Our welding, bodywork and sheet-metal customers need locking C-clamp pliers to hold flanged parts together while they weld, rivet or grind.
They usually have one hand free, and they lose time on clamps that must be screwed up again for every part.

1. Volume: 100,000 a year.
2. Clamp work from 0 to 75 mm thick, and reach at least 60 mm in from the edge of the work at every thickness.
3. Hold at least 1,800 N on the work with no hand on the tool, and take no lasting bend from it.
4. One hand closes, locks and releases it. Full force takes a squeeze of 400 N at most, and release takes one finger with 80 N at most.
5. The opening is set without tools, and stays set from one part to the next.
6. The clamping faces lie flat on parallel work at every thickness.
7. The jaws pass between ribs 25 mm apart.
8. Mass 0.8 kg at most. At any working setting it fits a drawer 350 mm long.
9. It works among weld spatter, sparks and grinding dust. Nothing on it may melt or burn. No red rust after 24 hours of neutral salt spray to ISO 9227.
10. Life: 20,000 clampings at full force.
11. Factory cost: 5.50 euros at most, packed.
12. We are a hand-tool maker with machining, heat treatment, plating, press and assembly shops. Forges, foundries, plastics moulders, fastener makers, wire formers, spring makers and turned-part shops supply us.

# The design

**Two kilonewtons from one hand**

I design for 2,000 N at the pads, a little over the 1,800 N asked. To reach 60 mm into the work and still leave room for a pivot and the front of a handle, each pad rivet sits 111.5 mm from the jaw pivot, A. With the jaws shut, the clamping force acts 110.9 mm from A, so the moving jaw needs 2,000 × 0.1109 = 222 N·m. A plain lever loses at once: 400 N at the end of a 140 mm handle gives 56 N·m, and it lets go with the hand. A screw clamp has the force but has to be wound up for each part.

So I use a toggle. The moving handle is hinged to the jaw at B, 33 mm from A. A link is hinged to the handle at C and pushes against a stop, D, in the fixed handle. B–C is 28.5 mm and C–D is 69.8 mm. As C nears the line B–D, the leverage climbs steeply, and once past it the work holds the tool shut.

On thin work the line B–D passes 25.8 mm from A, so the link carries 2,000 × 110.9 / 25.8 = 8.6 kN. That is the worst case; at the widest setting it is about 6 kN. Pivot A then sees 9.5 kN, and D is pushed back with 7.9 kN and sideways with 3.4 kN.

**Covering 75 mm with a short screw**

A spindle at one jaw tip would need 75 mm of travel and would stand out beside the jaw. Moving D instead swings the whole jaw: 28.5 mm of screw travel opens the locked gap from 0 to 89 mm. I put an M10 × 1.5 screw in the tail of the fixed handle, with an 18 mm knurled knob. Its lead angle is only 3 degrees, so friction holds the setting.

The price is that the jaw faces lean. At 75 mm each would stand 20 degrees off the work and bite on an edge. So each jaw carries a pad on a rivet, free to turn about 27 degrees inward and 15 outward. The jaw's round tip bears on the back of the pad, which spares the rivet. The pads are 22 mm wide to pass the ribs.

**Flat jaws, pressed handles**

Forged jaws could be lighter for their strength, but they need trimming, and machining where they run between cheeks. The cost aim decides for jaws blanked from C45 plate, 6 mm for the moving one and 6.3 mm for the fixed one, hardened to about 42 HRC. The arms are about 20 mm wide. At the inner corner of the fixed jaw the section is 20.5 mm deep and the force is 74 mm away: 2,000 × 74 / (6.3 × 20.5² / 6) = about 340 MPa, well inside the 1,000 MPa or more at which C45 yields at 42 HRC.

Both handles are channels pressed from 2 mm sheet, 6.4 mm wide inside at the pivots, so moving plates have 0.2 mm a side. Moulded grips are ruled out by spatter.

The fixed jaw must be rigid in its handle. The pad force acts 90 mm in front of its rivet, a moment of 179 N·m. A second rivet 15 mm away would put 12 kN on each, in 2 mm cheeks. I use one 6 mm rivet to locate the jaw and braze its root between the cheeks; the braze sees about 60 MPa by my estimate, still to be tested. A heel on the jaw also hooks behind the handle's back.

**A nut in a sheet-metal tube**

A 2 mm sheet holds barely more than one turn of thread. Curling the sheet down into a nut would leave a seam along the thread. So the rear of the handle closes round a separate neck, 17 mm long, and its end is turned into a groove there. Under the groove the neck carries 7,900 N on a ring of 12.4 mm outside and 10.1 mm inside, as the thread is tapped 0.1 mm oversize for the plating: 194 MPa. The neck is cold-formed C10C, which stays soft when the frame is quenched, so its thread can be chased. The fixed handle is 16MnCr5, soft for forming and hardened in the frame's quench; the moving one is C45.

The tube keeps a slot, 6.6 mm at the bore, for the link, which is blanked from 6 mm C45 plate. The link's foot rocks on the screw's flat end, and its toe slides on the bore, which takes the 3.4 kN. A bought 2.5 × 12 stainless spring pin through the foot lies under the slot's lips and keeps it in. Screw end and link are hardened, because that contact decides the life.

**How far past centre**

C stops 0.7 mm beyond the line, where a hump on the link meets a ramp on the release lever. The work presses it there with 8,600 × 0.7 / 17.7 = 340 N, where 17.7 mm is the ramp's arm about C. At 1.5 mm that would be about 730 N, and the finger has to overcome it. I accept the shallow lock for the sake of the release. The lever is a small channel of 1.2 mm C45 inside the moving handle. First the ramp pushes the hump with a short arm, while the force is high; then the nose pushes with a long one.

**Rivets that can be spun over**

The pivots must be soft enough to head at assembly, yet not bend. Bending in each is F/2 × (1 + 0.2 + 1.5) mm, from mid-cheek to a quarter of the plate. At B and C, 6.5 mm shanks see 431 MPa; at A, a 7 mm shank sees 381 MPa. I ask for 450 MPa yield from drawn 23MnB4 wire, left unhardened. The 5.5 mm shank I use at the pads would see about 710 MPa here. Pad and lever rivets are C10C.

The pads are DC01 strip from a progressive die. The screw is headed and rolled from 23MnB4 and hardened. All these pieces are nickel plated. The spring is bought in bare stainless wire: 1.3 N/mm with 5 N initial tension. It opens the jaw and keeps the foot on the screw.

**Putting it together**

The neck goes into the open trough, the rear closes round it, and the fixed jaw is riveted in. The frame is brazed, tapped, hardened and plated as one. The link with its pin enters swung right back, the only way its foot passes between the lips and the spring's tab. Then come the moving jaw with the spring, rivet A, the moving handle with its lever already riveted in, rivets B and C, the pads, and last the screw.

**Check against the brief**

- Thickness: met, 0 to 89 mm. Reach: met, about 67 mm at the widest setting and more on thinner work.
- 1,800 N without lasting bend: to be tested. By calculation the jaws and pivots hold at 2,000 N, but the rivets at B and C have only 4% in hand there (16% at 1,800 N), the neck's 194 MPa must still be set against the yield of C10C after the quench, the handles and the braze are unproven, and the link's heel will bed slightly into the screw.
- Squeeze: about 330 N at 2,000 N by estimate, to be tested. One-handed use is in the layout; the hand's span is to be tried.
- Release at 80 N: missed. I estimate 118 N at 2,000 N and over 100 N at 1,800 N, and more with dry pivots. It comes under 80 N only below roughly 1.35 kN. Small errors on the ramp shift it too. Before tooling, the lever's pivot must move toward the ramp until the finger has twice the leverage: 118 / 2 = 59 N. Dry pivots are still to be tested, and so is whether the ramp's smaller travel still brings C back over the line.
- Setting without tools, and holding it: met. The screw has no retainer and can be wound right out.
- Flat faces: met, 20 degrees needed at 75 mm and 27 available. A hanging pad may need a nudge on thick work, which takes a second hand. That stays open: if trials confirm it, the pad's outward swing must be cut.
- Ribs: met, 22 mm. Drawer: met, about 305 mm with the screw at its widest setting. Mass: met, 0.70 kg.
- Nothing that melts or burns: met. All is metal, and the spring is of bare stainless wire, as spatter can melt a thin zinc coat. Whether the screw and pivots keep turning among spatter and grinding dust is to be tested. Salt spray: to be tested. The pin is stainless too, as blackening seldom lasts a day in salt.
- 20,000 clampings: to be tested, above all the heel and the shallow lock. If the heel goes on bedding in, it needs a broader crown.
- Cost: not costed. Blanked jaws, pressed handles and headed rivets serve it, but the sum against 5.50 euros, packed, must be done before tooling.
- Volume: press tools, heading and rolling suit 100,000 a year.

The model still has the lever's pivot in its old place.

design.py (build123d, millimetres) builds the pieces and their assembly, and ends with product, the parts list, where each made piece names the folder of its shop programs. Its other words: bodies: what moves as one, the first standing still; joins: how the copies of a body hold; joints: a tree, each at 0 in the pose drawn; after: joints that move first; holds_by: the pair that keeps a setting, or hand, or load; stops: copies that meet at the end of a range; loops: pins that close a linkage; springs: their two ends; order: each copy with the way it comes from, and how far; show: about six seconds of the product at work; stands: false if it is held, hung or bolted down; yearly: how many are made in a year; spec: the ratings, loads, sizes and flows of such a product; turn: leaves its place by turning.

FILE: design.py
"""The jaws point to +Y, and z = 0 is the middle plane of every flat or pressed piece. The toggle has four pivots:
A jaw to fixed handle, B moving handle to jaw, C link to moving handle, D the link's foot in front of the screw."""
from math import acos, asin, cos, degrees, radians, sin

from build123d import *


# Linkage
A = Vector(0, 0)
B = Vector(-32.5, -6)
D = Vector(7.3, -81.5)  # on the screw's axis, set so that the pads lock face to face
BC, CD = 28.5, 69.8
PAST_CENTRE = 0.7  # how far C passes the line B-D when locked, with the pivots loaded
SINK = 0.28  # so much of that comes from the play at C and at the lever's rivet, which the spring or the work takes up
TOUCH = PAST_CENTRE - SINK  # where the link meets the lever's ramp while the rivets are central in their holes
HOLE_PLAY, PIVOT_PLAY = 0.1, 0.2  # of rivets in cheeks, and in what turns on them
BRAZE_GAP, SIDE_PLAY = 0.05, 0.2  # on each side of what is brazed, and of what turns between two cheeks
CLAMP, HAND, FINGER = 2000, 350, 120  # newtons at the pads, the handle and the release lever
THROUGH = 300  # longer than any piece

# Jaws
PLATE = 6  # moving jaw and link
FORK = PLATE / 2 + SIDE_PLAY  # half the room between two cheeks
FIXED_JAW_T, JAW_EDGE_R = 2 * (FORK - BRAZE_GAP), 0.4
REACH, FIXED_TIP_ANGLE, MOVING_TIP_ANGLE = 111.5, 85, 123  # pad rivets about A
TIP_R, TIP_HALF = 10.4, 8.7  # the round end bears on the pad's back
TIP_OUT, TIP_IN = 14, 25.5  # where it runs into the flanks that stop the pad, outward and toward the throat
ROOT_RIVET = Vector(14.3, 21.5)
SPRING_EYE, SPRING_EYE_D = Vector(-20, -2.5), 3

# Fixed handle
SHEET = 2
CHEEK = FORK + SHEET
CROWN_ANGLE = 15  # half the span of the shallow arc between a channel's two corners
BACK_X, CORNER_R, TUBE_R, SHOULDER_R = 21.5, 4, 9.25, 2
FRONT_Y, CHEEK_Y, TUBE_Y, REAR_Y = 37, -4, -76, -118.5
CHEEK_EDGE_X, TROUGH_EDGE_X = -11, -3
WIDE_Y, STRAIGHT_Y, CURL_Y = -50, -62, -60  # where the trough is full width, its back is straight, its walls start to close
CURL = 63  # the lips leave a slot for the link
ROOT_SLOT_Y = 12  # from here forward the back is open for the fixed jaw
TAB_Y, TAB_L, TAB_W, TAB_R = -57, 11, 4, 1.8
TAB_ANGLE = 45  # the tab holds the spring, and is the forward stop of the link's foot

# Neck and adjusting screw: ISO metric thread M10 x 1.5, right-handed
THREAD_D, PITCH = 10, 1.5
TAP_OVERSIZE = 0.1  # the neck's thread is 6H plus so much, as room for the quench and the nickel; it is drawn at its nominal size
NECK_D, NECK_END_Y, NECK_EDGE_R = 14.4, -131, 0.5
COLLAR_L, GROOVE_D = 2.5, 12.4  # the tube's end is turned into a groove, and the collar in front of it takes the screw's thrust
GROOVE_AT, GROOVE_W = REAR_Y - NECK_END_Y - BRAZE_GAP, SHEET + 2 * BRAZE_GAP
NECK_L = REAR_Y + SHEET + COLLAR_L - NECK_END_Y
KNOB_D, KNOB_H, KNOB_R, KNOB_Y, KNOB_FILLET = 18, 9, 1, -142, 0.6
KNURL_TEETH, KNURL_ROWS, KNURL_DEPTH = 30, 6, 0.35
ALLOWANCE = 0.1  # under the basic pitch diameter, so that the plated thread stays within 6g
SHANK_D, RUN_OUT = THREAD_D - 0.65 * PITCH - ALLOWANCE, 1.5 * PITCH  # the thread is rolled on this shank
END_Y, END_D, END_CHAMFER = -85.55, 8, 0.8  # the flat end
UNDER_KNOB = KNOB_Y - END_Y
THREAD_FROM, THREAD_TO = -END_CHAMFER, UNDER_KNOB + RUN_OUT
KNURL_FROM, KNURL_TO = UNDER_KNOB - KNOB_H + KNOB_R, UNDER_KNOB - KNOB_R

# Moving handle and release lever, about B, as they lie when locked
TOGGLE_ANGLE = 25.7  # of B-C from -Y
EYE_R, WEB_START = 7.3, 7.5
HANDLE_CROWN = [(-15.5, 7), (-9.2, -7), (-2.3, -23), (4.7, -44), (7.8, -68), (6.3, -90), (2.3, -110), (1.3, -127), (1.7, -146)]
HANDLE_TAIL_Y, LEVER_TAIL_Y = -142, -146
HANDLE_TAIL_HALF, HANDLE_TAIL_CORNER, HANDLE_FLARE = 7.5, 5, (-92, -120)  # the tail widens under the fingers
LEVER_PIVOT = Vector(15.3, -84)
LEVER_SHEET, LEVER_HALF, LEVER_CORNER_R = 1.2, FORK - SIDE_PLAY, 2.4
LEVER_CROWN = [(8.4, -52), (9.3, -59), (10.1, -72), (11.4, -90), (12.4, -108), (14.8, -126), (17, -140), (19.3, -150)]
LEVER_NOSE, RAMP_ANGLE = Vector(10.65, -57.5), 67  # the ramp behind the hump takes the link to dead centre with a short arm, the nose ends the release with a long one
LEVER_POSE = 4.5
PADDLE_HALF, LEVER_FLARE = 5.5, (-106, -132)  # the paddle's width

# Toggle link, about C
HUMP, HUMP_R, HUMP_ARC = Vector(-9, -32.2), 5.8, (128, 238)
HEEL_R, HEEL_ARC, HEEL_CROWN = 4, (195, 243), 12  # the heel rocks on the screw's end, and under load on its broad crown
TOE_R, TOE_ARC = 6.55, (-40, 25)  # the toe slides on the inside of the tube
PIN_D, PIN_L, PIN_WALL, PIN_SLIT = 2.5, 12, 0.5, 0.3  # ISO 8752 spring pin that keeps the foot under the tube's lips
PIN_REACH, PIN_ANGLE = 2, 145  # from D, toward the lips, so that the toe can't lift over the tab

# Pads, about their rivets
PAD_FACE, PAD_L = 12, 28
PAD_SHEET, PAD_HALF, PAD_FORK = 1.5, 11, FIXED_JAW_T / 2 + SIDE_PLAY
PAD_PLAY = 0.4  # loose on its rivet, so that the jaw's tip takes the load and the ears don't
HEM_R, EAR_BEND_R, EAR_R = 0.75, 0.8, 8.5
FIXED_PAD_TILT, MOVING_PAD_TILT = 18, 14

# Extension spring: wound close, 55 long when free; it pulls 9 N wide open and 35 N locked on thin work
WIRE, COIL_R, COILS, COIL_PITCH = 1, 3.3, 24, 1.65
LEG, HOOK_R, HOOK_END = 17.5, 3.7, 4
LOOP_AT, LOOP_LEG, LOOP_END, KINK_R = Vector(11, -60), 2.5, 1.5, 1.4  # the short hook on the tab

# Rivets: shank, head across, head high, grip
FRAME_RIVET = (6, 9.5, 2.2, 2 * CHEEK)
JAW_RIVET = (7, *FRAME_RIVET[1:])
TOGGLE_RIVET = (6.5, 8.5, 2, 2 * CHEEK)
PAD_RIVET = (5.5, 9.5, 2.2, 2 * (PAD_FORK + PAD_SHEET))
LEVER_RIVET = (3, 5.5, 1.3, 2 * CHEEK)


def polar(length, angle):
    return Vector(length, 0).rotate(Axis.Z, angle)


def heading(v):
    return Vector(1, 0).get_signed_angle(v, Vector(0, 0, 1))


def corner_angle(a, b, opposite):
    """The angle of a triangle between its sides a and b."""
    return degrees(acos((a * a + b * b - opposite * opposite) / (2 * a * b)))


def ease(y, start, end):
    """Rises smoothly from 0 at start to 1 at end."""
    t = min(max((y - start) / (end - start), 0), 1)
    return t * t * (3 - 2 * t)


def placed(where, corners):
    """Corners (x, y, radius), moved there."""
    return [(*tuple((where * Pos(x, y)).position)[:2], r) for x, y, r in corners]


def arc_corner(centre, r, start, end):
    """The corner whose rounding is the arc about that centre between two angles."""
    return (*tuple(centre + polar(r / sin(radians(90 - (end - start) / 2)), (start + end) / 2))[:2], r)


def off_arc(centre, r, angle, length, rounding):
    """A corner that far along the tangent at one end of such an arc."""
    return (*tuple(centre + polar(r, angle) + polar(length, angle + 90))[:2], rounding)


def tip(first, last):
    """The corners of a jaw's round end between its two flanks."""
    left, right = ((TIP_HALF - TIP_R * sin(radians(a))) / cos(radians(a)) for a in (first, last))
    return [off_arc(A, TIP_R, first, left, 1.5), arc_corner(A, TIP_R, -last, first), off_arc(A, TIP_R, -last, -right, 1.5)]


C = B + polar(BC, heading(D - B) - corner_angle(BC, (D - B).length, CD))
HANDLE_C = polar(BC, TOGGLE_ANGLE - 90)
HANDLE_AT = Location(B, heading(C - B) - heading(HANDLE_C))
LINK_AT = Location(C, heading(D - C) + 90)
FOOT = Vector(0, -CD)
PIN_AT = FOOT + polar(PIN_REACH, PIN_ANGLE)
LEVER_AT = HANDLE_AT * Pos(LEVER_PIVOT) * Rot(0, 0, -LEVER_POSE) * Pos(-LEVER_PIVOT)
LOCKED_HUMP = HANDLE_C + HUMP.rotate(Axis.Z, TOGGLE_ANGLE - degrees(TOUCH / BC + TOUCH / CD))
FIXED_TIP, MOVING_TIP = polar(REACH, FIXED_TIP_ANGLE), polar(REACH, MOVING_TIP_ANGLE)
TIP_LEAN = degrees(asin(PAD_FACE / REACH))  # turns each tip square to the work when the pads meet
FIXED_TIP_AT = Location(FIXED_TIP, FIXED_TIP_ANGLE + 90 + TIP_LEAN)
MOVING_TIP_AT = Location(MOVING_TIP, MOVING_TIP_ANGLE - 90 - TIP_LEAN)

# Outlines: corners (x, y, radius)
FIXED_JAW = [*placed(FIXED_TIP_AT, tip(TIP_IN, TIP_OUT)), (53.5, 122.5, 16), (70.5, 38.5, 11), (31, 14, 14),
             (26, 2.5, 2.2), (BACK_X, 5, 2.2),  # heel
             (BACK_X, 12.5, 1.2), (10, 12.5, 10), (-8.5, 29, 2), (4, 32.7, 30), (19, 35, 5),  # root, which fills the cheeks in front of the moving jaw
             (47.5, 47.5, 6), (35, 107.5, 9)]
MOVING_JAW = [*placed(MOVING_TIP_AT, tip(TIP_OUT, TIP_IN)), (-78.5, 75, 7), (-53.5, 20.5, 5), (-24, 22, 60),
              (-9, 17, 20), (9.5, 6, 9), (9, -10.5, 9), (-4, -9, 8),  # boss at A
              (-12, -1.5, 5), (-18.5, -7, 4), (-23.5, -5.5, 2),  # spring eye
              (-27, -14.5, 6), (-41, -13, 6), (-41.5, -4.5, 2),  # boss at B
              (-47, -1, 9), (-65, 0, 10), (-102, 77.5, 14)]
CHEEK_SIDE = [(CHEEK_EDGE_X, CHEEK_Y, 0), (-20, 21.5, 19), (3, 33.5, 40), (30, FRONT_Y, 0), (30, CHEEK_Y, 0)]
HANDLE_SIDE = [*placed(Rot(0, 0, TOGGLE_ANGLE), [(-14, -WEB_START, 0), (-EYE_R, -WEB_START, 1), (-EYE_R, EYE_R, 7), (EYE_R, EYE_R, 7)]),
               (20, -28, 22), (19, -75, 40), (20, -86, 9), (10.5, -100, 45), (5.5, -128, 60), (5, -150, 0), (-12, -150, 0)]
LEVER_SIDE = [(0, LEVER_NOSE.Y, 0), (LEVER_NOSE.X, LEVER_NOSE.Y, 0.5),
              off_arc(LOCKED_HUMP, HUMP_R, 180 + RAMP_ANGLE, -5.1, 5.5), off_arc(LOCKED_HUMP, HUMP_R, 180 + RAMP_ANGLE, 1.5, 1.5),  # ramp
              (16.5, -68.5, 4), (20.3, -74.5, 6), (20.6, -84.5, 20), (16.5, -103, 50), (19.3, -135, 60), (21.5, -152, 0), (0, -152, 0)]
LINK = [(6.3, 6, 5.4), (-7, 6, 6.5),  # eye
        off_arc(HUMP, HUMP_R, HUMP_ARC[0], -4, 4), arc_corner(HUMP, HUMP_R, *HUMP_ARC), off_arc(HUMP, HUMP_R, HUMP_ARC[1], 4, 5),
        (-7.7, -63.5, 6),
        arc_corner(FOOT, HEEL_R, *HEEL_ARC), off_arc(FOOT, HEEL_R, HEEL_ARC[1], 1.8, HEEL_CROWN),
        off_arc(FOOT, TOE_R, TOE_ARC[0], -1.5, 1.5), arc_corner(FOOT, TOE_R, *TOE_ARC), off_arc(FOOT, TOE_R, TOE_ARC[1], 5, 10),
        (4, -38.5, 3), (-1, -33, 3), (2.3, -28, 5), (3.7, -6, 20)]

FIXED_JAW_HOLES = [(ROOT_RIVET, FRAME_RIVET[0] + HOLE_PLAY), (FIXED_TIP, PAD_RIVET[0] + PAD_PLAY)]
MOVING_JAW_HOLES = [(A, JAW_RIVET[0] + PIVOT_PLAY), (B, TOGGLE_RIVET[0] + PIVOT_PLAY),
                    (MOVING_TIP, PAD_RIVET[0] + PAD_PLAY), (SPRING_EYE, SPRING_EYE_D)]
CHEEK_HOLES = [(A, JAW_RIVET[0] + HOLE_PLAY), (ROOT_RIVET, FRAME_RIVET[0] + HOLE_PLAY)]
HANDLE_HOLES = [(Vector(0, 0), TOGGLE_RIVET[0] + HOLE_PLAY), (HANDLE_C, TOGGLE_RIVET[0] + HOLE_PLAY), (LEVER_PIVOT, LEVER_RIVET[0] + HOLE_PLAY)]
LEVER_HOLES = [(LEVER_PIVOT, LEVER_RIVET[0] + PIVOT_PLAY)]
LINK_HOLES = [(Vector(0, 0), TOGGLE_RIVET[0] + PIVOT_PLAY), (PIN_AT, PIN_D)]
PAD_HOLE_D = PAD_RIVET[0] + HOLE_PLAY


def rounded(corners):
    """A face through corners (x, y, radius)."""
    with BuildSketch(mode=Mode.PRIVATE) as outline:
        with BuildLine():
            FilletPolyline([c[:2] for c in corners], radius=[c[2] for c in corners], close=True)
        make_face()
    return outline.face()


def tongue(end_y, half):
    """A tail's round end, as the hand sees it."""
    with BuildSketch(Plane.YZ, mode=Mode.PRIVATE) as plan:
        with Locations((end_y, 0)):
            RectangleRounded(THROUGH, 2 * half + 1, half - 1, align=(Align.MIN, Align.CENTER))
    return plan.sketch


def arch(half, corner, depth, curl=0, inset=0):
    """The line round a channel whose crown is at the origin and which opens to -X; its walls may curl inward."""
    flat = (half - corner) / sin(radians(CROWN_ANGLE))
    centre = Vector(-flat - corner, 0) + polar(flat, CROWN_ANGLE)
    r, length = corner - inset, depth + centre.X
    shoulder, side = centre + polar(r, CROWN_ANGLE), centre + Vector(0, r)
    if curl:
        about = Axis(centre + Vector(0, corner - length / radians(curl)), (0, 0, 1))
        arm = side - about.position
        wall = Edge.make_three_point_arc(*(about.position + arm.rotate(Axis.Z, a) for a in (0, curl / 2, curl)))
    else:
        wall = Edge.make_line(side, side - Vector(length, 0))
    near = [Edge.make_three_point_arc(shoulder, centre + polar(r, 45), side), wall]
    crown = Edge.make_three_point_arc((shoulder.X, -shoulder.Y), (-inset, 0), shoulder)
    return Wire([*(e.mirror(Plane.XZ) for e in near[::-1]), crown, *near])


def channel(sheet, plane, *sizes):
    """The section of a pressed channel on that plane."""
    outer, inner = arch(*sizes), arch(*sizes, inset=sheet)
    ends = [sorted((w @ 0, w @ 1), key=lambda p: p.Y) for w in (outer, inner)]
    return plane * Face(Wire([*outer.edges(), *inner.edges(), *(Edge.make_line(p, q) for p, q in zip(*ends))]))


def trough_stations(curl):
    """Plane, half width, corner radius, depth and curl of the fixed handle, from its cheeks to its tube."""
    for y in range(CHEEK_Y, TUBE_Y - 1, -4):
        back = BACK_X + (D.X + TUBE_R - BACK_X) * ease(y, CHEEK_Y, STRAIGHT_Y)
        half = CHEEK + (TUBE_R - CHEEK) * ease(y, CHEEK_Y, WIDE_Y)
        corner = CORNER_R + (TUBE_R - CORNER_R) * ease(y, CHEEK_Y, STRAIGHT_Y)
        edge = TROUGH_EDGE_X + (CHEEK_EDGE_X - TROUGH_EDGE_X) * max((y - CURL_Y) / (CHEEK_Y - CURL_Y), 0) ** 2
        closed = ease(y, CURL_Y, TUBE_Y)
        depth = (back - edge) * (1 - closed) + TUBE_R * (1 + radians(CURL)) * closed
        yield Plane((back, y), x_dir=(1, 0, 0), z_dir=(0, -1, 0)), half, corner, depth, curl * closed


def crown_stations(crown, flare, front, tail, depth):
    """The same along a curved crown. Half width and corner radius grow over the flare, and no wall leans over the punch."""
    line, count = Edge.make_spline([Vector(p) for p in crown]), 26
    for k in range(count + 1):
        at, tangent = line @ (k / count), line % (k / count)
        along = Vector(max(tangent.X, 0), tangent.Y)
        half, corner = (a + (b - a) * ease(at.Y, *flare) for a, b in zip(front, tail))
        yield Plane(at, x_dir=along.rotate(Axis.Z, -90), z_dir=along), half, corner, depth


HANDLE_STATIONS = list(crown_stations(HANDLE_CROWN, HANDLE_FLARE, (CHEEK, CORNER_R), (HANDLE_TAIL_HALF, HANDLE_TAIL_CORNER), 22))
LEVER_STATIONS = list(crown_stations(LEVER_CROWN, LEVER_FLARE, (LEVER_HALF, LEVER_CORNER_R), (PADDLE_HALF, LEVER_CORNER_R), 12))


def plate(corners, thickness, holes, edge_r=0):
    with BuildPart() as blank:
        extrude(rounded(corners), thickness / 2, both=True)
        if edge_r:
            fillet(blank.edges().filter_by(Plane.XY), edge_r)
        for at, d in holes:
            with Locations(at):
                Hole(d / 2)
    return blank.part


def make_fixed_jaw():
    return plate(FIXED_JAW, FIXED_JAW_T, FIXED_JAW_HOLES, JAW_EDGE_R)


def make_moving_jaw():
    return plate(MOVING_JAW, PLATE, MOVING_JAW_HOLES, JAW_EDGE_R)


def make_toggle_link():
    return plate(LINK, PLATE, LINK_HOLES)


def tab(angle):
    """The outer face of the spring's tab, bent in so far."""
    outline = rounded([(0, -TAB_W / 2, 0), (0, TAB_W / 2, 0), (-TAB_L, TAB_W / 2, TAB_R), (-TAB_L, -TAB_W / 2, TAB_R)])
    return Pos(D.X + TUBE_R, TAB_Y) * Rot(0, 0, -angle) * (Plane.YZ * outline)


def make_fixed_handle(closed=True):
    """Closed round the neck, or still open as it leaves the press."""
    stations = list(trough_stations(CURL if closed else 0))
    sections = [channel(SHEET, *s) for s in stations]
    with BuildPart() as handle:
        # Cheeks, with the back opened for the fixed jaw
        extrude(channel(SHEET, *stations[0][:3], THROUGH), FRONT_Y - CHEEK_Y, dir=(0, 1, 0))
        extrude(rounded(CHEEK_SIDE), THROUGH, both=True, mode=Mode.INTERSECT)
        with Locations((BACK_X, ROOT_SLOT_Y)):
            Box(3 * CORNER_R, FRONT_Y, 2 * FORK, align=(Align.CENTER, Align.MIN, Align.CENTER), mode=Mode.SUBTRACT)
        for at, d in CHEEK_HOLES:
            with Locations(at):
                Hole(d / 2)
        # Trough and slotted tube
        loft(sections)
        if closed:
            outer, bore, lip, axis = D.X + TUBE_R, D.X + TUBE_R - SHEET, D.X + GROOVE_D / 2 + BRAZE_GAP, Axis(D, (0, 1, 0))
            wall = rounded([(bore, TUBE_Y, 0), (bore, REAR_Y + SHEET, 0), (lip, REAR_Y + SHEET, 0), (lip, REAR_Y, 0), (outer, REAR_Y, SHOULDER_R), (outer, TUBE_Y, 0)])
            revolve(wall.rotate(axis, -90 - CURL), axis, 180 + 2 * CURL)
        else:
            extrude(sections[-1], TUBE_Y - REAR_Y + (NECK_D - GROOVE_D) / 4, dir=(0, -1, 0))
        # Spring tab, lanced from the back
        extrude(tab(0), 2 * SHEET, both=True, mode=Mode.SUBTRACT)
        extrude(tab(TAB_ANGLE), SHEET, dir=polar(1, 180 - TAB_ANGLE))
    return handle.part


def make_neck(grooved=True):
    with BuildPart() as neck:
        Cylinder(NECK_D / 2, NECK_L, align=(Align.CENTER, Align.CENTER, Align.MIN))
        fillet(neck.edges().filter_by(GeomType.CIRCLE), NECK_EDGE_R)
        if grooved:
            with BuildSketch(Plane.XY.offset(GROOVE_AT)):
                Circle(NECK_D)
                Circle(GROOVE_D / 2, mode=Mode.SUBTRACT)
            extrude(amount=GROOVE_W, mode=Mode.SUBTRACT)
        Hole(THREAD_D / 2)
    return neck.part


def knurl():
    """Rows of teeth, each row turned by half a tooth: a diamond knurl."""
    rows = []
    for row in range(KNURL_ROWS + 1):
        z = KNURL_FROM + (KNURL_TO - KNURL_FROM) * row / KNURL_ROWS
        rows.append(Wire.make_polygon([polar(KNOB_D / 2 - 0.01 - KNURL_DEPTH * ((k + row) % 2), 180 * k / KNURL_TEETH) + Vector(0, 0, z) for k in range(2 * KNURL_TEETH)]))
    return Solid.make_loft(rows, ruled=True)


def make_adjusting_screw(rolled=True):
    """Along Z, with its flat end at the origin."""
    with BuildPart() as screw:
        with BuildSketch(Plane.XZ):
            with BuildLine():
                FilletPolyline((0, 0), (END_D / 2, 0), (SHANK_D / 2, THREAD_FROM), (SHANK_D / 2, UNDER_KNOB), (KNOB_D / 2, UNDER_KNOB),
                               (KNOB_D / 2, UNDER_KNOB - KNOB_H), (0, UNDER_KNOB - KNOB_H), radius=[0, 0, 0, KNOB_FILLET, KNOB_R, KNOB_R, 0], close=True)
            make_face()
        revolve(axis=Axis.Z)
        if rolled:
            with Locations((0, 0, THREAD_TO)):
                Cylinder(THREAD_D / 2, THREAD_FROM - THREAD_TO, align=(Align.CENTER, Align.CENTER, Align.MIN))
            with Locations((0, 0, KNURL_FROM)):
                Cylinder(KNOB_D, KNURL_TO - KNURL_FROM, align=(Align.CENTER, Align.CENTER, Align.MIN), mode=Mode.SUBTRACT)
            add(knurl())
    return screw.part


def pressed_lever(sheet, stations, side, end, holes):
    with BuildPart() as lever:
        loft([channel(sheet, *s) for s in stations])
        extrude(rounded(side), THROUGH, both=True, mode=Mode.INTERSECT)
        extrude(end, THROUGH, both=True, mode=Mode.INTERSECT)
        for at, d in holes:
            with Locations(at):
                Hole(d / 2)
    return lever.part


def make_moving_handle():
    return pressed_lever(SHEET, HANDLE_STATIONS, HANDLE_SIDE, tongue(HANDLE_TAIL_Y, HANDLE_TAIL_HALF), HANDLE_HOLES)


def make_release_lever():
    return pressed_lever(LEVER_SHEET, LEVER_STATIONS, LEVER_SIDE, tongue(LEVER_TAIL_Y, PADDLE_HALF), LEVER_HOLES)


def make_foot_pin():
    with BuildPart() as pin:
        Cylinder(PIN_D / 2, PIN_L)
        Hole(PIN_D / 2 - PIN_WALL)
        Box(PIN_D, PIN_SLIT, PIN_L, align=(Align.MIN, Align.CENTER, Align.CENTER), mode=Mode.SUBTRACT)
    return pin.part


HEM = Vector(PAD_FACE - PAD_SHEET - HEM_R, PAD_HALF - PAD_SHEET - HEM_R)  # centre of the fold, in x and z

def make_swivel_pad():
    """Its face looks along +X; each side is hemmed back and bent up into an ear."""
    mid = PAD_SHEET / 2
    with BuildPart() as pad:
        with BuildSketch(Plane.XZ):
            with BuildLine():
                face = Line((PAD_FACE - mid, 0), (PAD_FACE - mid, HEM.Y))
                fold = JernArc(face @ 1, face % 1, HEM_R + mid, 180)
                FilletPolyline(fold @ 1, ((fold @ 1).X, PAD_FORK + mid), (-EAR_R, PAD_FORK + mid), radius=EAR_BEND_R + mid)
            trace(line_width=PAD_SHEET)
        extrude(amount=EAR_R, both=True)
        mirror(about=Plane.XY)
        # Round ears
        with BuildSketch():
            Circle(EAR_R)
            Rectangle(PAD_FACE, 2 * EAR_R, align=(Align.MIN, Align.CENTER))
        extrude(amount=PAD_HALF, both=True, mode=Mode.INTERSECT)
        Hole(PAD_HOLE_D / 2)
        # Round ends of the face
        with BuildSketch(Plane.YZ.offset(PAD_FACE)):
            with BuildLine():
                for side in (1, -1):
                    ThreePointArc((side * EAR_R, HEM.Y), (side * PAD_L / 2, 0), (side * EAR_R, -HEM.Y))
                    Line((EAR_R, side * HEM.Y), (-EAR_R, side * HEM.Y))
            make_face()
        extrude(amount=-PAD_SHEET)
    return pad.part


HOOK_Z = LOOP_LEG + 2 * KINK_R + COILS * COIL_PITCH + LEG


def make_spring():
    """Along Z, from the centre of the short hook to the long one."""
    with BuildPart() as spring:
        with BuildLine() as path:
            coil = Helix(COIL_PITCH, COILS * COIL_PITCH, COIL_R, center=(0, KINK_R, LOOP_LEG + KINK_R))
            # Short hook
            Spline(coil @ 0, (COIL_R, 0, LOOP_LEG), tangents=(-(coil % 0), (0, 0, -1)))
            Line((COIL_R, 0, LOOP_LEG), (COIL_R, 0, 0))
            ThreePointArc((COIL_R, 0, 0), (0, 0, -COIL_R), (-COIL_R, 0, 0))
            Line((-COIL_R, 0, 0), (-COIL_R, 0, LOOP_END))
            # Leg and long hook
            leg = Line((COIL_R, 2 * KINK_R, HOOK_Z - LEG), (HOOK_R, 2 * KINK_R, HOOK_Z))
            Spline(coil @ 1, leg @ 0, tangents=(coil % 1, leg % 0))
            hook = TangentArc(leg @ 1, (-HOOK_R, 2 * KINK_R, HOOK_Z), tangent=leg % 1)
            Line(hook @ 1, hook @ 1 + (hook % 1) * HOOK_END)
        with BuildSketch(Plane(path.wire() @ 0, z_dir=path.wire() % 0)):
            Circle(WIRE / 2)
        sweep(path=path.wire())
    return spring.part


def rivet(shank, head, height, grip):
    with BuildPart() as domed:
        with BuildSketch(Plane.XZ):
            with BuildLine():
                Polyline((0, grip / 2 + height), (0, 0), (shank / 2, 0), (shank / 2, grip / 2), (head / 2, grip / 2))
                TangentArc((0, grip / 2 + height), (head / 2, grip / 2), tangent=(1, 0))
            make_face()
        revolve(axis=Axis.Z)
        mirror(about=Plane.XY)
    return domed.part


def make_frame_rivet():
    return rivet(*FRAME_RIVET)


def make_jaw_rivet():
    return rivet(*JAW_RIVET)


def make_toggle_rivet():
    return rivet(*TOGGLE_RIVET)


def make_pad_rivet():
    return rivet(*PAD_RIVET)


def make_lever_rivet():
    return rivet(*LEVER_RIVET)


UP = Pos(0, 0, PAD_HALF)
SPRING_WAY = polar(1, heading(SPRING_EYE - LOOP_AT) + degrees(2 * KINK_R / HOOK_Z))
SPRING_AT = Plane(LOOP_AT, x_dir=(0, 0, 1), z_dir=SPRING_WAY).location

if __name__ == "__main__":
    along_screw = Rot(-90, 0, 0)
    pad = make_swivel_pad()
    toggle_rivet, pad_rivet = make_toggle_rivet(), make_pad_rivet()
    assembly = Compound(children=[
        UP * make_fixed_handle(),  # Fixed handle-1
        UP * Pos(D.X, NECK_END_Y) * along_screw * make_neck(),  # Neck-1
        UP * make_fixed_jaw(),  # Fixed jaw-1
        UP * make_moving_jaw(),  # Moving jaw-1
        UP * HANDLE_AT * make_moving_handle(),  # Moving handle-1
        UP * LEVER_AT * make_release_lever(),  # Release lever-1
        UP * LINK_AT * make_toggle_link(),  # Toggle link-1
        UP * LINK_AT * Pos(PIN_AT) * make_foot_pin(),  # Foot pin-1
        UP * Pos(D.X, END_Y) * along_screw * make_adjusting_screw(),  # Adjusting screw-1
        UP * FIXED_TIP_AT * Rot(0, 0, FIXED_PAD_TILT) * pad,  # Swivel pad-1
        UP * MOVING_TIP_AT * Rot(0, 0, MOVING_PAD_TILT) * pad,  # Swivel pad-2
        UP * SPRING_AT * make_spring(),  # Spring-1
        UP * Pos(ROOT_RIVET) * make_frame_rivet(),  # Frame rivet-1
        UP * Pos(A) * make_jaw_rivet(),  # Jaw rivet-1
        *[UP * Pos(at) * toggle_rivet for at in (B, C)],  # Toggle rivet
        *[UP * Pos(at) * pad_rivet for at in (FIXED_TIP, MOVING_TIP)],  # Pad rivet
        UP * HANDLE_AT * Pos(LEVER_PIVOT) * make_lever_rivet(),  # Lever rivet-1
    ])


def world(point):
    return tuple((UP * Pos(point)).position)


def locked(screw_out=0):
    bd = (BC**2 - TOUCH**2) ** 0.5 + (CD**2 - TOUCH**2) ** 0.5
    ad = (D - Vector(0, screw_out)).length
    return corner_angle(B.length, BC, C.length) - corner_angle(B.length, bd, ad) + degrees(asin(TOUCH / BC))


OPEN, RELEASE, PAD_OUT, PAD_IN = -29.3, 9, 15, 27
POP = 10  # how far the lever's stroke throws the handle back
FIXED_PAD_SWING = [-PAD_OUT - FIXED_PAD_TILT, PAD_IN - FIXED_PAD_TILT]
MOVING_PAD_SWING = [-PAD_IN - MOVING_PAD_TILT, PAD_OUT - MOVING_PAD_TILT]
PADS_FLAT = {"fixed pad": -FIXED_PAD_TILT, "moving pad": -MOVING_PAD_TILT}
TURNS_IN, TURNS_OUT = 5.5, 19  # wound out so far, it locks on work 89 thick, with the neck's whole thread engaged
Y, Z = [0, 1, 0], [0, 0, 1]
HANDLE_INWARD = tuple(HANDLE_AT.x_axis.direction)
HOOK_AT = (SPRING_AT * Pos(0, 2 * KINK_R, HOOK_Z)).position


def piece(name, material, **more):
    return {name: {"folder": name.lower().replace(" ", "_"), "material": material, "finish": "nickel", **more}}


def riveted(*names):
    return [{"put": [name], "from": Z, "travel": 25} for name in names]


product = {
    "name": "Locking C-clamp pliers with swivel pads, 11 inch",
    "yearly": 100000,
    "pieces": {
        **piece("Fixed handle", "case-hardening steel 16MnCr5", set=True),
        **piece("Neck", "cold-heading steel C10C", threads=[{"male": False, "d": THREAD_D, "pitch": PITCH, "from": [0, 0, 0], "to": [0, 0, NECK_L]}]),
        **piece("Fixed jaw", "steel C45"),
        **piece("Moving jaw", "steel C45"),
        **piece("Moving handle", "steel C45"),
        **piece("Release lever", "steel C45"),
        **piece("Toggle link", "steel C45"),
        **piece("Adjusting screw", "bolt steel 23MnB4", threads=[{"male": True, "d": THREAD_D, "pitch": PITCH, "from": [0, 0, THREAD_FROM], "to": [0, 0, THREAD_TO]}]),
        **piece("Swivel pad", "steel DC01"),
        **piece("Frame rivet", "bolt steel 23MnB4", set=True),
        **piece("Jaw rivet", "bolt steel 23MnB4", set=True),
        **piece("Toggle rivet", "bolt steel 23MnB4", set=True),
        **piece("Pad rivet", "cold-heading steel C10C", set=True),
        **piece("Lever rivet", "cold-heading steel C10C", set=True),
        "Spring": {"bought": "extension spring for 10 and 11 inch locking pliers, wire 1 EN 10270-3 1.4310 bare, outer 7.6, free length 55, 1.3 N/mm, initial tension 5 N",
                   "material": "stainless spring steel", "finish": "stainless steel"},
        "Foot pin": {"bought": "spring pin ISO 8752 2.5 x 12, austenitic stainless steel", "material": "stainless spring steel", "finish": "stainless steel"},
    },
    "bodies": {
        "frame": ["Fixed handle-1", "Neck-1", "Fixed jaw-1", "Frame rivet-1", "Jaw rivet-1"],
        "jaw": ["Moving jaw-1"],
        "handle": ["Moving handle-1", "Toggle rivet-1", "Toggle rivet-2", "Lever rivet-1"],
        "link": ["Toggle link-1", "Foot pin-1"],
        "lever": ["Release lever-1"],
        "screw": ["Adjusting screw-1"],
        "fixed pad": ["Swivel pad-1", "Pad rivet-1"],
        "moving pad": ["Swivel pad-2", "Pad rivet-2"],
    },
    "joins": [
        ["Neck-1", "Fixed handle-1", "braze"],  # copper brazed in one heat, then tapped, quenched, tempered and plated as one
        ["Fixed jaw-1", "Fixed handle-1", "braze"],  # in the same heat
        ["Frame rivet-1", "Fixed handle-1", "stake"],
        ["Jaw rivet-1", "Fixed handle-1", "stake"],  # the pivots are spun over, so that their shanks don't swell
        ["Toggle rivet-1", "Moving handle-1", "stake"],
        ["Toggle rivet-2", "Moving handle-1", "stake"],
        ["Lever rivet-1", "Moving handle-1", "stake"],
        ["Pad rivet-1", "Swivel pad-1", "stake"],
        ["Pad rivet-2", "Swivel pad-2", "stake"],
        ["Foot pin-1", "Toggle link-1", "press"],  # 2.8 across when free, and drawn as its hole closes it
    ],
    "joints": [
        # Jaw and toggle follow the linkage. The squeeze locks at this angle with the screw as drawn, and sooner as it is wound out
        {"name": "jaw", "type": "hinge", "on": "frame", "moves": "jaw", "at": world(A), "axis": Z},
        {"name": "squeeze", "type": "hinge", "on": "jaw", "moves": "handle", "at": world(B), "axis": Z, "range": [OPEN, locked()],
         "after": {**PADS_FLAT, "release": -LEVER_POSE}},
        {"name": "toggle", "type": "hinge", "on": "handle", "moves": "link", "at": world(C), "axis": Z},
        {"name": "release", "type": "hinge", "on": "handle", "moves": "lever", "at": world((HANDLE_AT * Pos(LEVER_PIVOT)).position), "axis": [0, 0, -1],
         "range": [-LEVER_POSE, RELEASE], "holds_by": "hand"},
        # Its working range: wound further out, the screw leaves the link's foot and comes off its thread
        {"name": "adjust", "type": "screw", "on": "frame", "moves": "screw", "at": world(D), "axis": Y, "pitch": PITCH, "range": [-360 * TURNS_OUT, 360 * TURNS_IN]},
        {"name": "fixed pad", "type": "hinge", "on": "frame", "moves": "fixed pad", "at": world(FIXED_TIP), "axis": Z, "range": FIXED_PAD_SWING, "holds_by": "load"},
        {"name": "moving pad", "type": "hinge", "on": "jaw", "moves": "moving pad", "at": world(MOVING_TIP), "axis": Z, "range": MOVING_PAD_SWING, "holds_by": "load"},
    ],
    # The foot is not pinned: spring and thrust keep it on the screw's end, and the tube guides it
    "loops": [{"between": ["link", "screw"], "type": "ball", "at": world(D), "axis": Z}],
    "stops": [
        {"joint": "squeeze", "at": locked(), "between": ["Toggle link-1", "Release lever-1"]},
        {"joint": "squeeze", "at": OPEN, "between": ["Moving handle-1", "Moving jaw-1"]},
        {"joint": "release", "at": -LEVER_POSE, "between": ["Release lever-1", "Moving handle-1"]},
        {"joint": "release", "at": RELEASE, "between": ["Release lever-1", "Moving handle-1"]},
        *[{"joint": "fixed pad", "at": end, "between": ["Swivel pad-1", "Fixed jaw-1"]} for end in FIXED_PAD_SWING],
        *[{"joint": "moving pad", "at": end, "between": ["Swivel pad-2", "Moving jaw-1"]} for end in MOVING_PAD_SWING],
    ],
    "springs": [{"copy": "Spring-1", "from": ["frame", world(LOOP_AT - SPRING_WAY * COIL_R)], "to": ["jaw", world(SPRING_EYE)]}],
    "order": [
        {"group": "brazed frame", "steps": [
            {"put": ["Neck-1"]},
            {"put": ["Fixed handle-1"], "from": [1, 0, 0], "travel": 20},
            {"put": ["Fixed jaw-1"], "from": [0, 1, 0], "travel": 40},
            *riveted("Frame rivet-1")]},
        {"put": ["@brazed frame"]},
        {"group": "link", "steps": [{"put": ["Toggle link-1"]}, {"put": ["Foot pin-1"], "from": Z, "travel": 15}]},
        # Only while the link is swung right back does its foot pass between the tab and the lips
        {"put": ["@link"], "turn": {"at": world(D), "axis": Z, "angle": 100}, "path": [[-2.5, 12, 0], [-5.5, 17.5, 0], [-8, 21, 0], [-40, 21, 0]]},
        {"group": "jaw", "steps": [
            {"put": ["Moving jaw-1"]},
            {"put": ["Spring-1"], "turn": {"at": world(HOOK_AT), "axis": tuple(SPRING_WAY.rotate(Axis.Z, -90)), "angle": 90}, "from": Z, "travel": 70}]},
        # The spring is stretched only now, to slip its short hook over the tab
        {"put": ["@jaw"], "path": [tuple(polar(7, 270 - TAB_ANGLE)), tuple(polar(90, 130))]},
        *riveted("Jaw rivet-1"),
        {"group": "handle", "steps": [
            {"put": ["Moving handle-1"]},
            {"put": ["Release lever-1"], "from": HANDLE_INWARD, "travel": 25},
            *riveted("Lever rivet-1")]},
        {"put": ["@handle"], "from": tuple(polar(1, 200)), "travel": 40},
        *riveted("Toggle rivet-1", "Toggle rivet-2"),
        {"put": ["Swivel pad-1"], "from": tuple(FIXED_TIP_AT.x_axis.direction), "travel": 25},
        {"put": ["Swivel pad-2"], "from": tuple(MOVING_TIP_AT.x_axis.direction), "travel": 20},
        *riveted("Pad rivet-1", "Pad rivet-2"),
        {"put": ["Adjusting screw-1"], "from": [0, -1, 0], "travel": 55},
    ],
    "show": [
        {"move": {"squeeze": locked(), "release": -LEVER_POSE, **PADS_FLAT}, "seconds": 1.3},
        {"move": {"release": RELEASE, "squeeze": locked() - POP}, "seconds": 0.7},
        {"move": {"squeeze": OPEN}, "seconds": 0.6},
        {"move": {"adjust": -360 * 6, "squeeze": 0, "release": -LEVER_POSE}, "seconds": 1.4},
        {"move": {"squeeze": locked(6 * PITCH), "fixed pad": 8 - FIXED_PAD_TILT, "moving pad": -8 - MOVING_PAD_TILT}, "seconds": 1.3},
        {"move": {"release": RELEASE, "squeeze": locked(6 * PITCH) - POP}, "seconds": 0.7},
    ],
    "stands": False,
    "spec": {
        "size": [272, None, 22],
        "grams": 700,
        # The jaw closes freely; the clamping force builds up only in the handle's last 13 degrees, for about 330 N by hand
        "work": [{"drive": "squeeze", "by": "hand", "out": "jaw", "travel": 35}],
        "loads": [{"on": "Swivel pad-1", "newtons": CLAMP, "way": [1, 0, 0]}, {"joint": "squeeze", "newtons": HAND}, {"joint": "release", "newtons": FINGER}],
    },
}
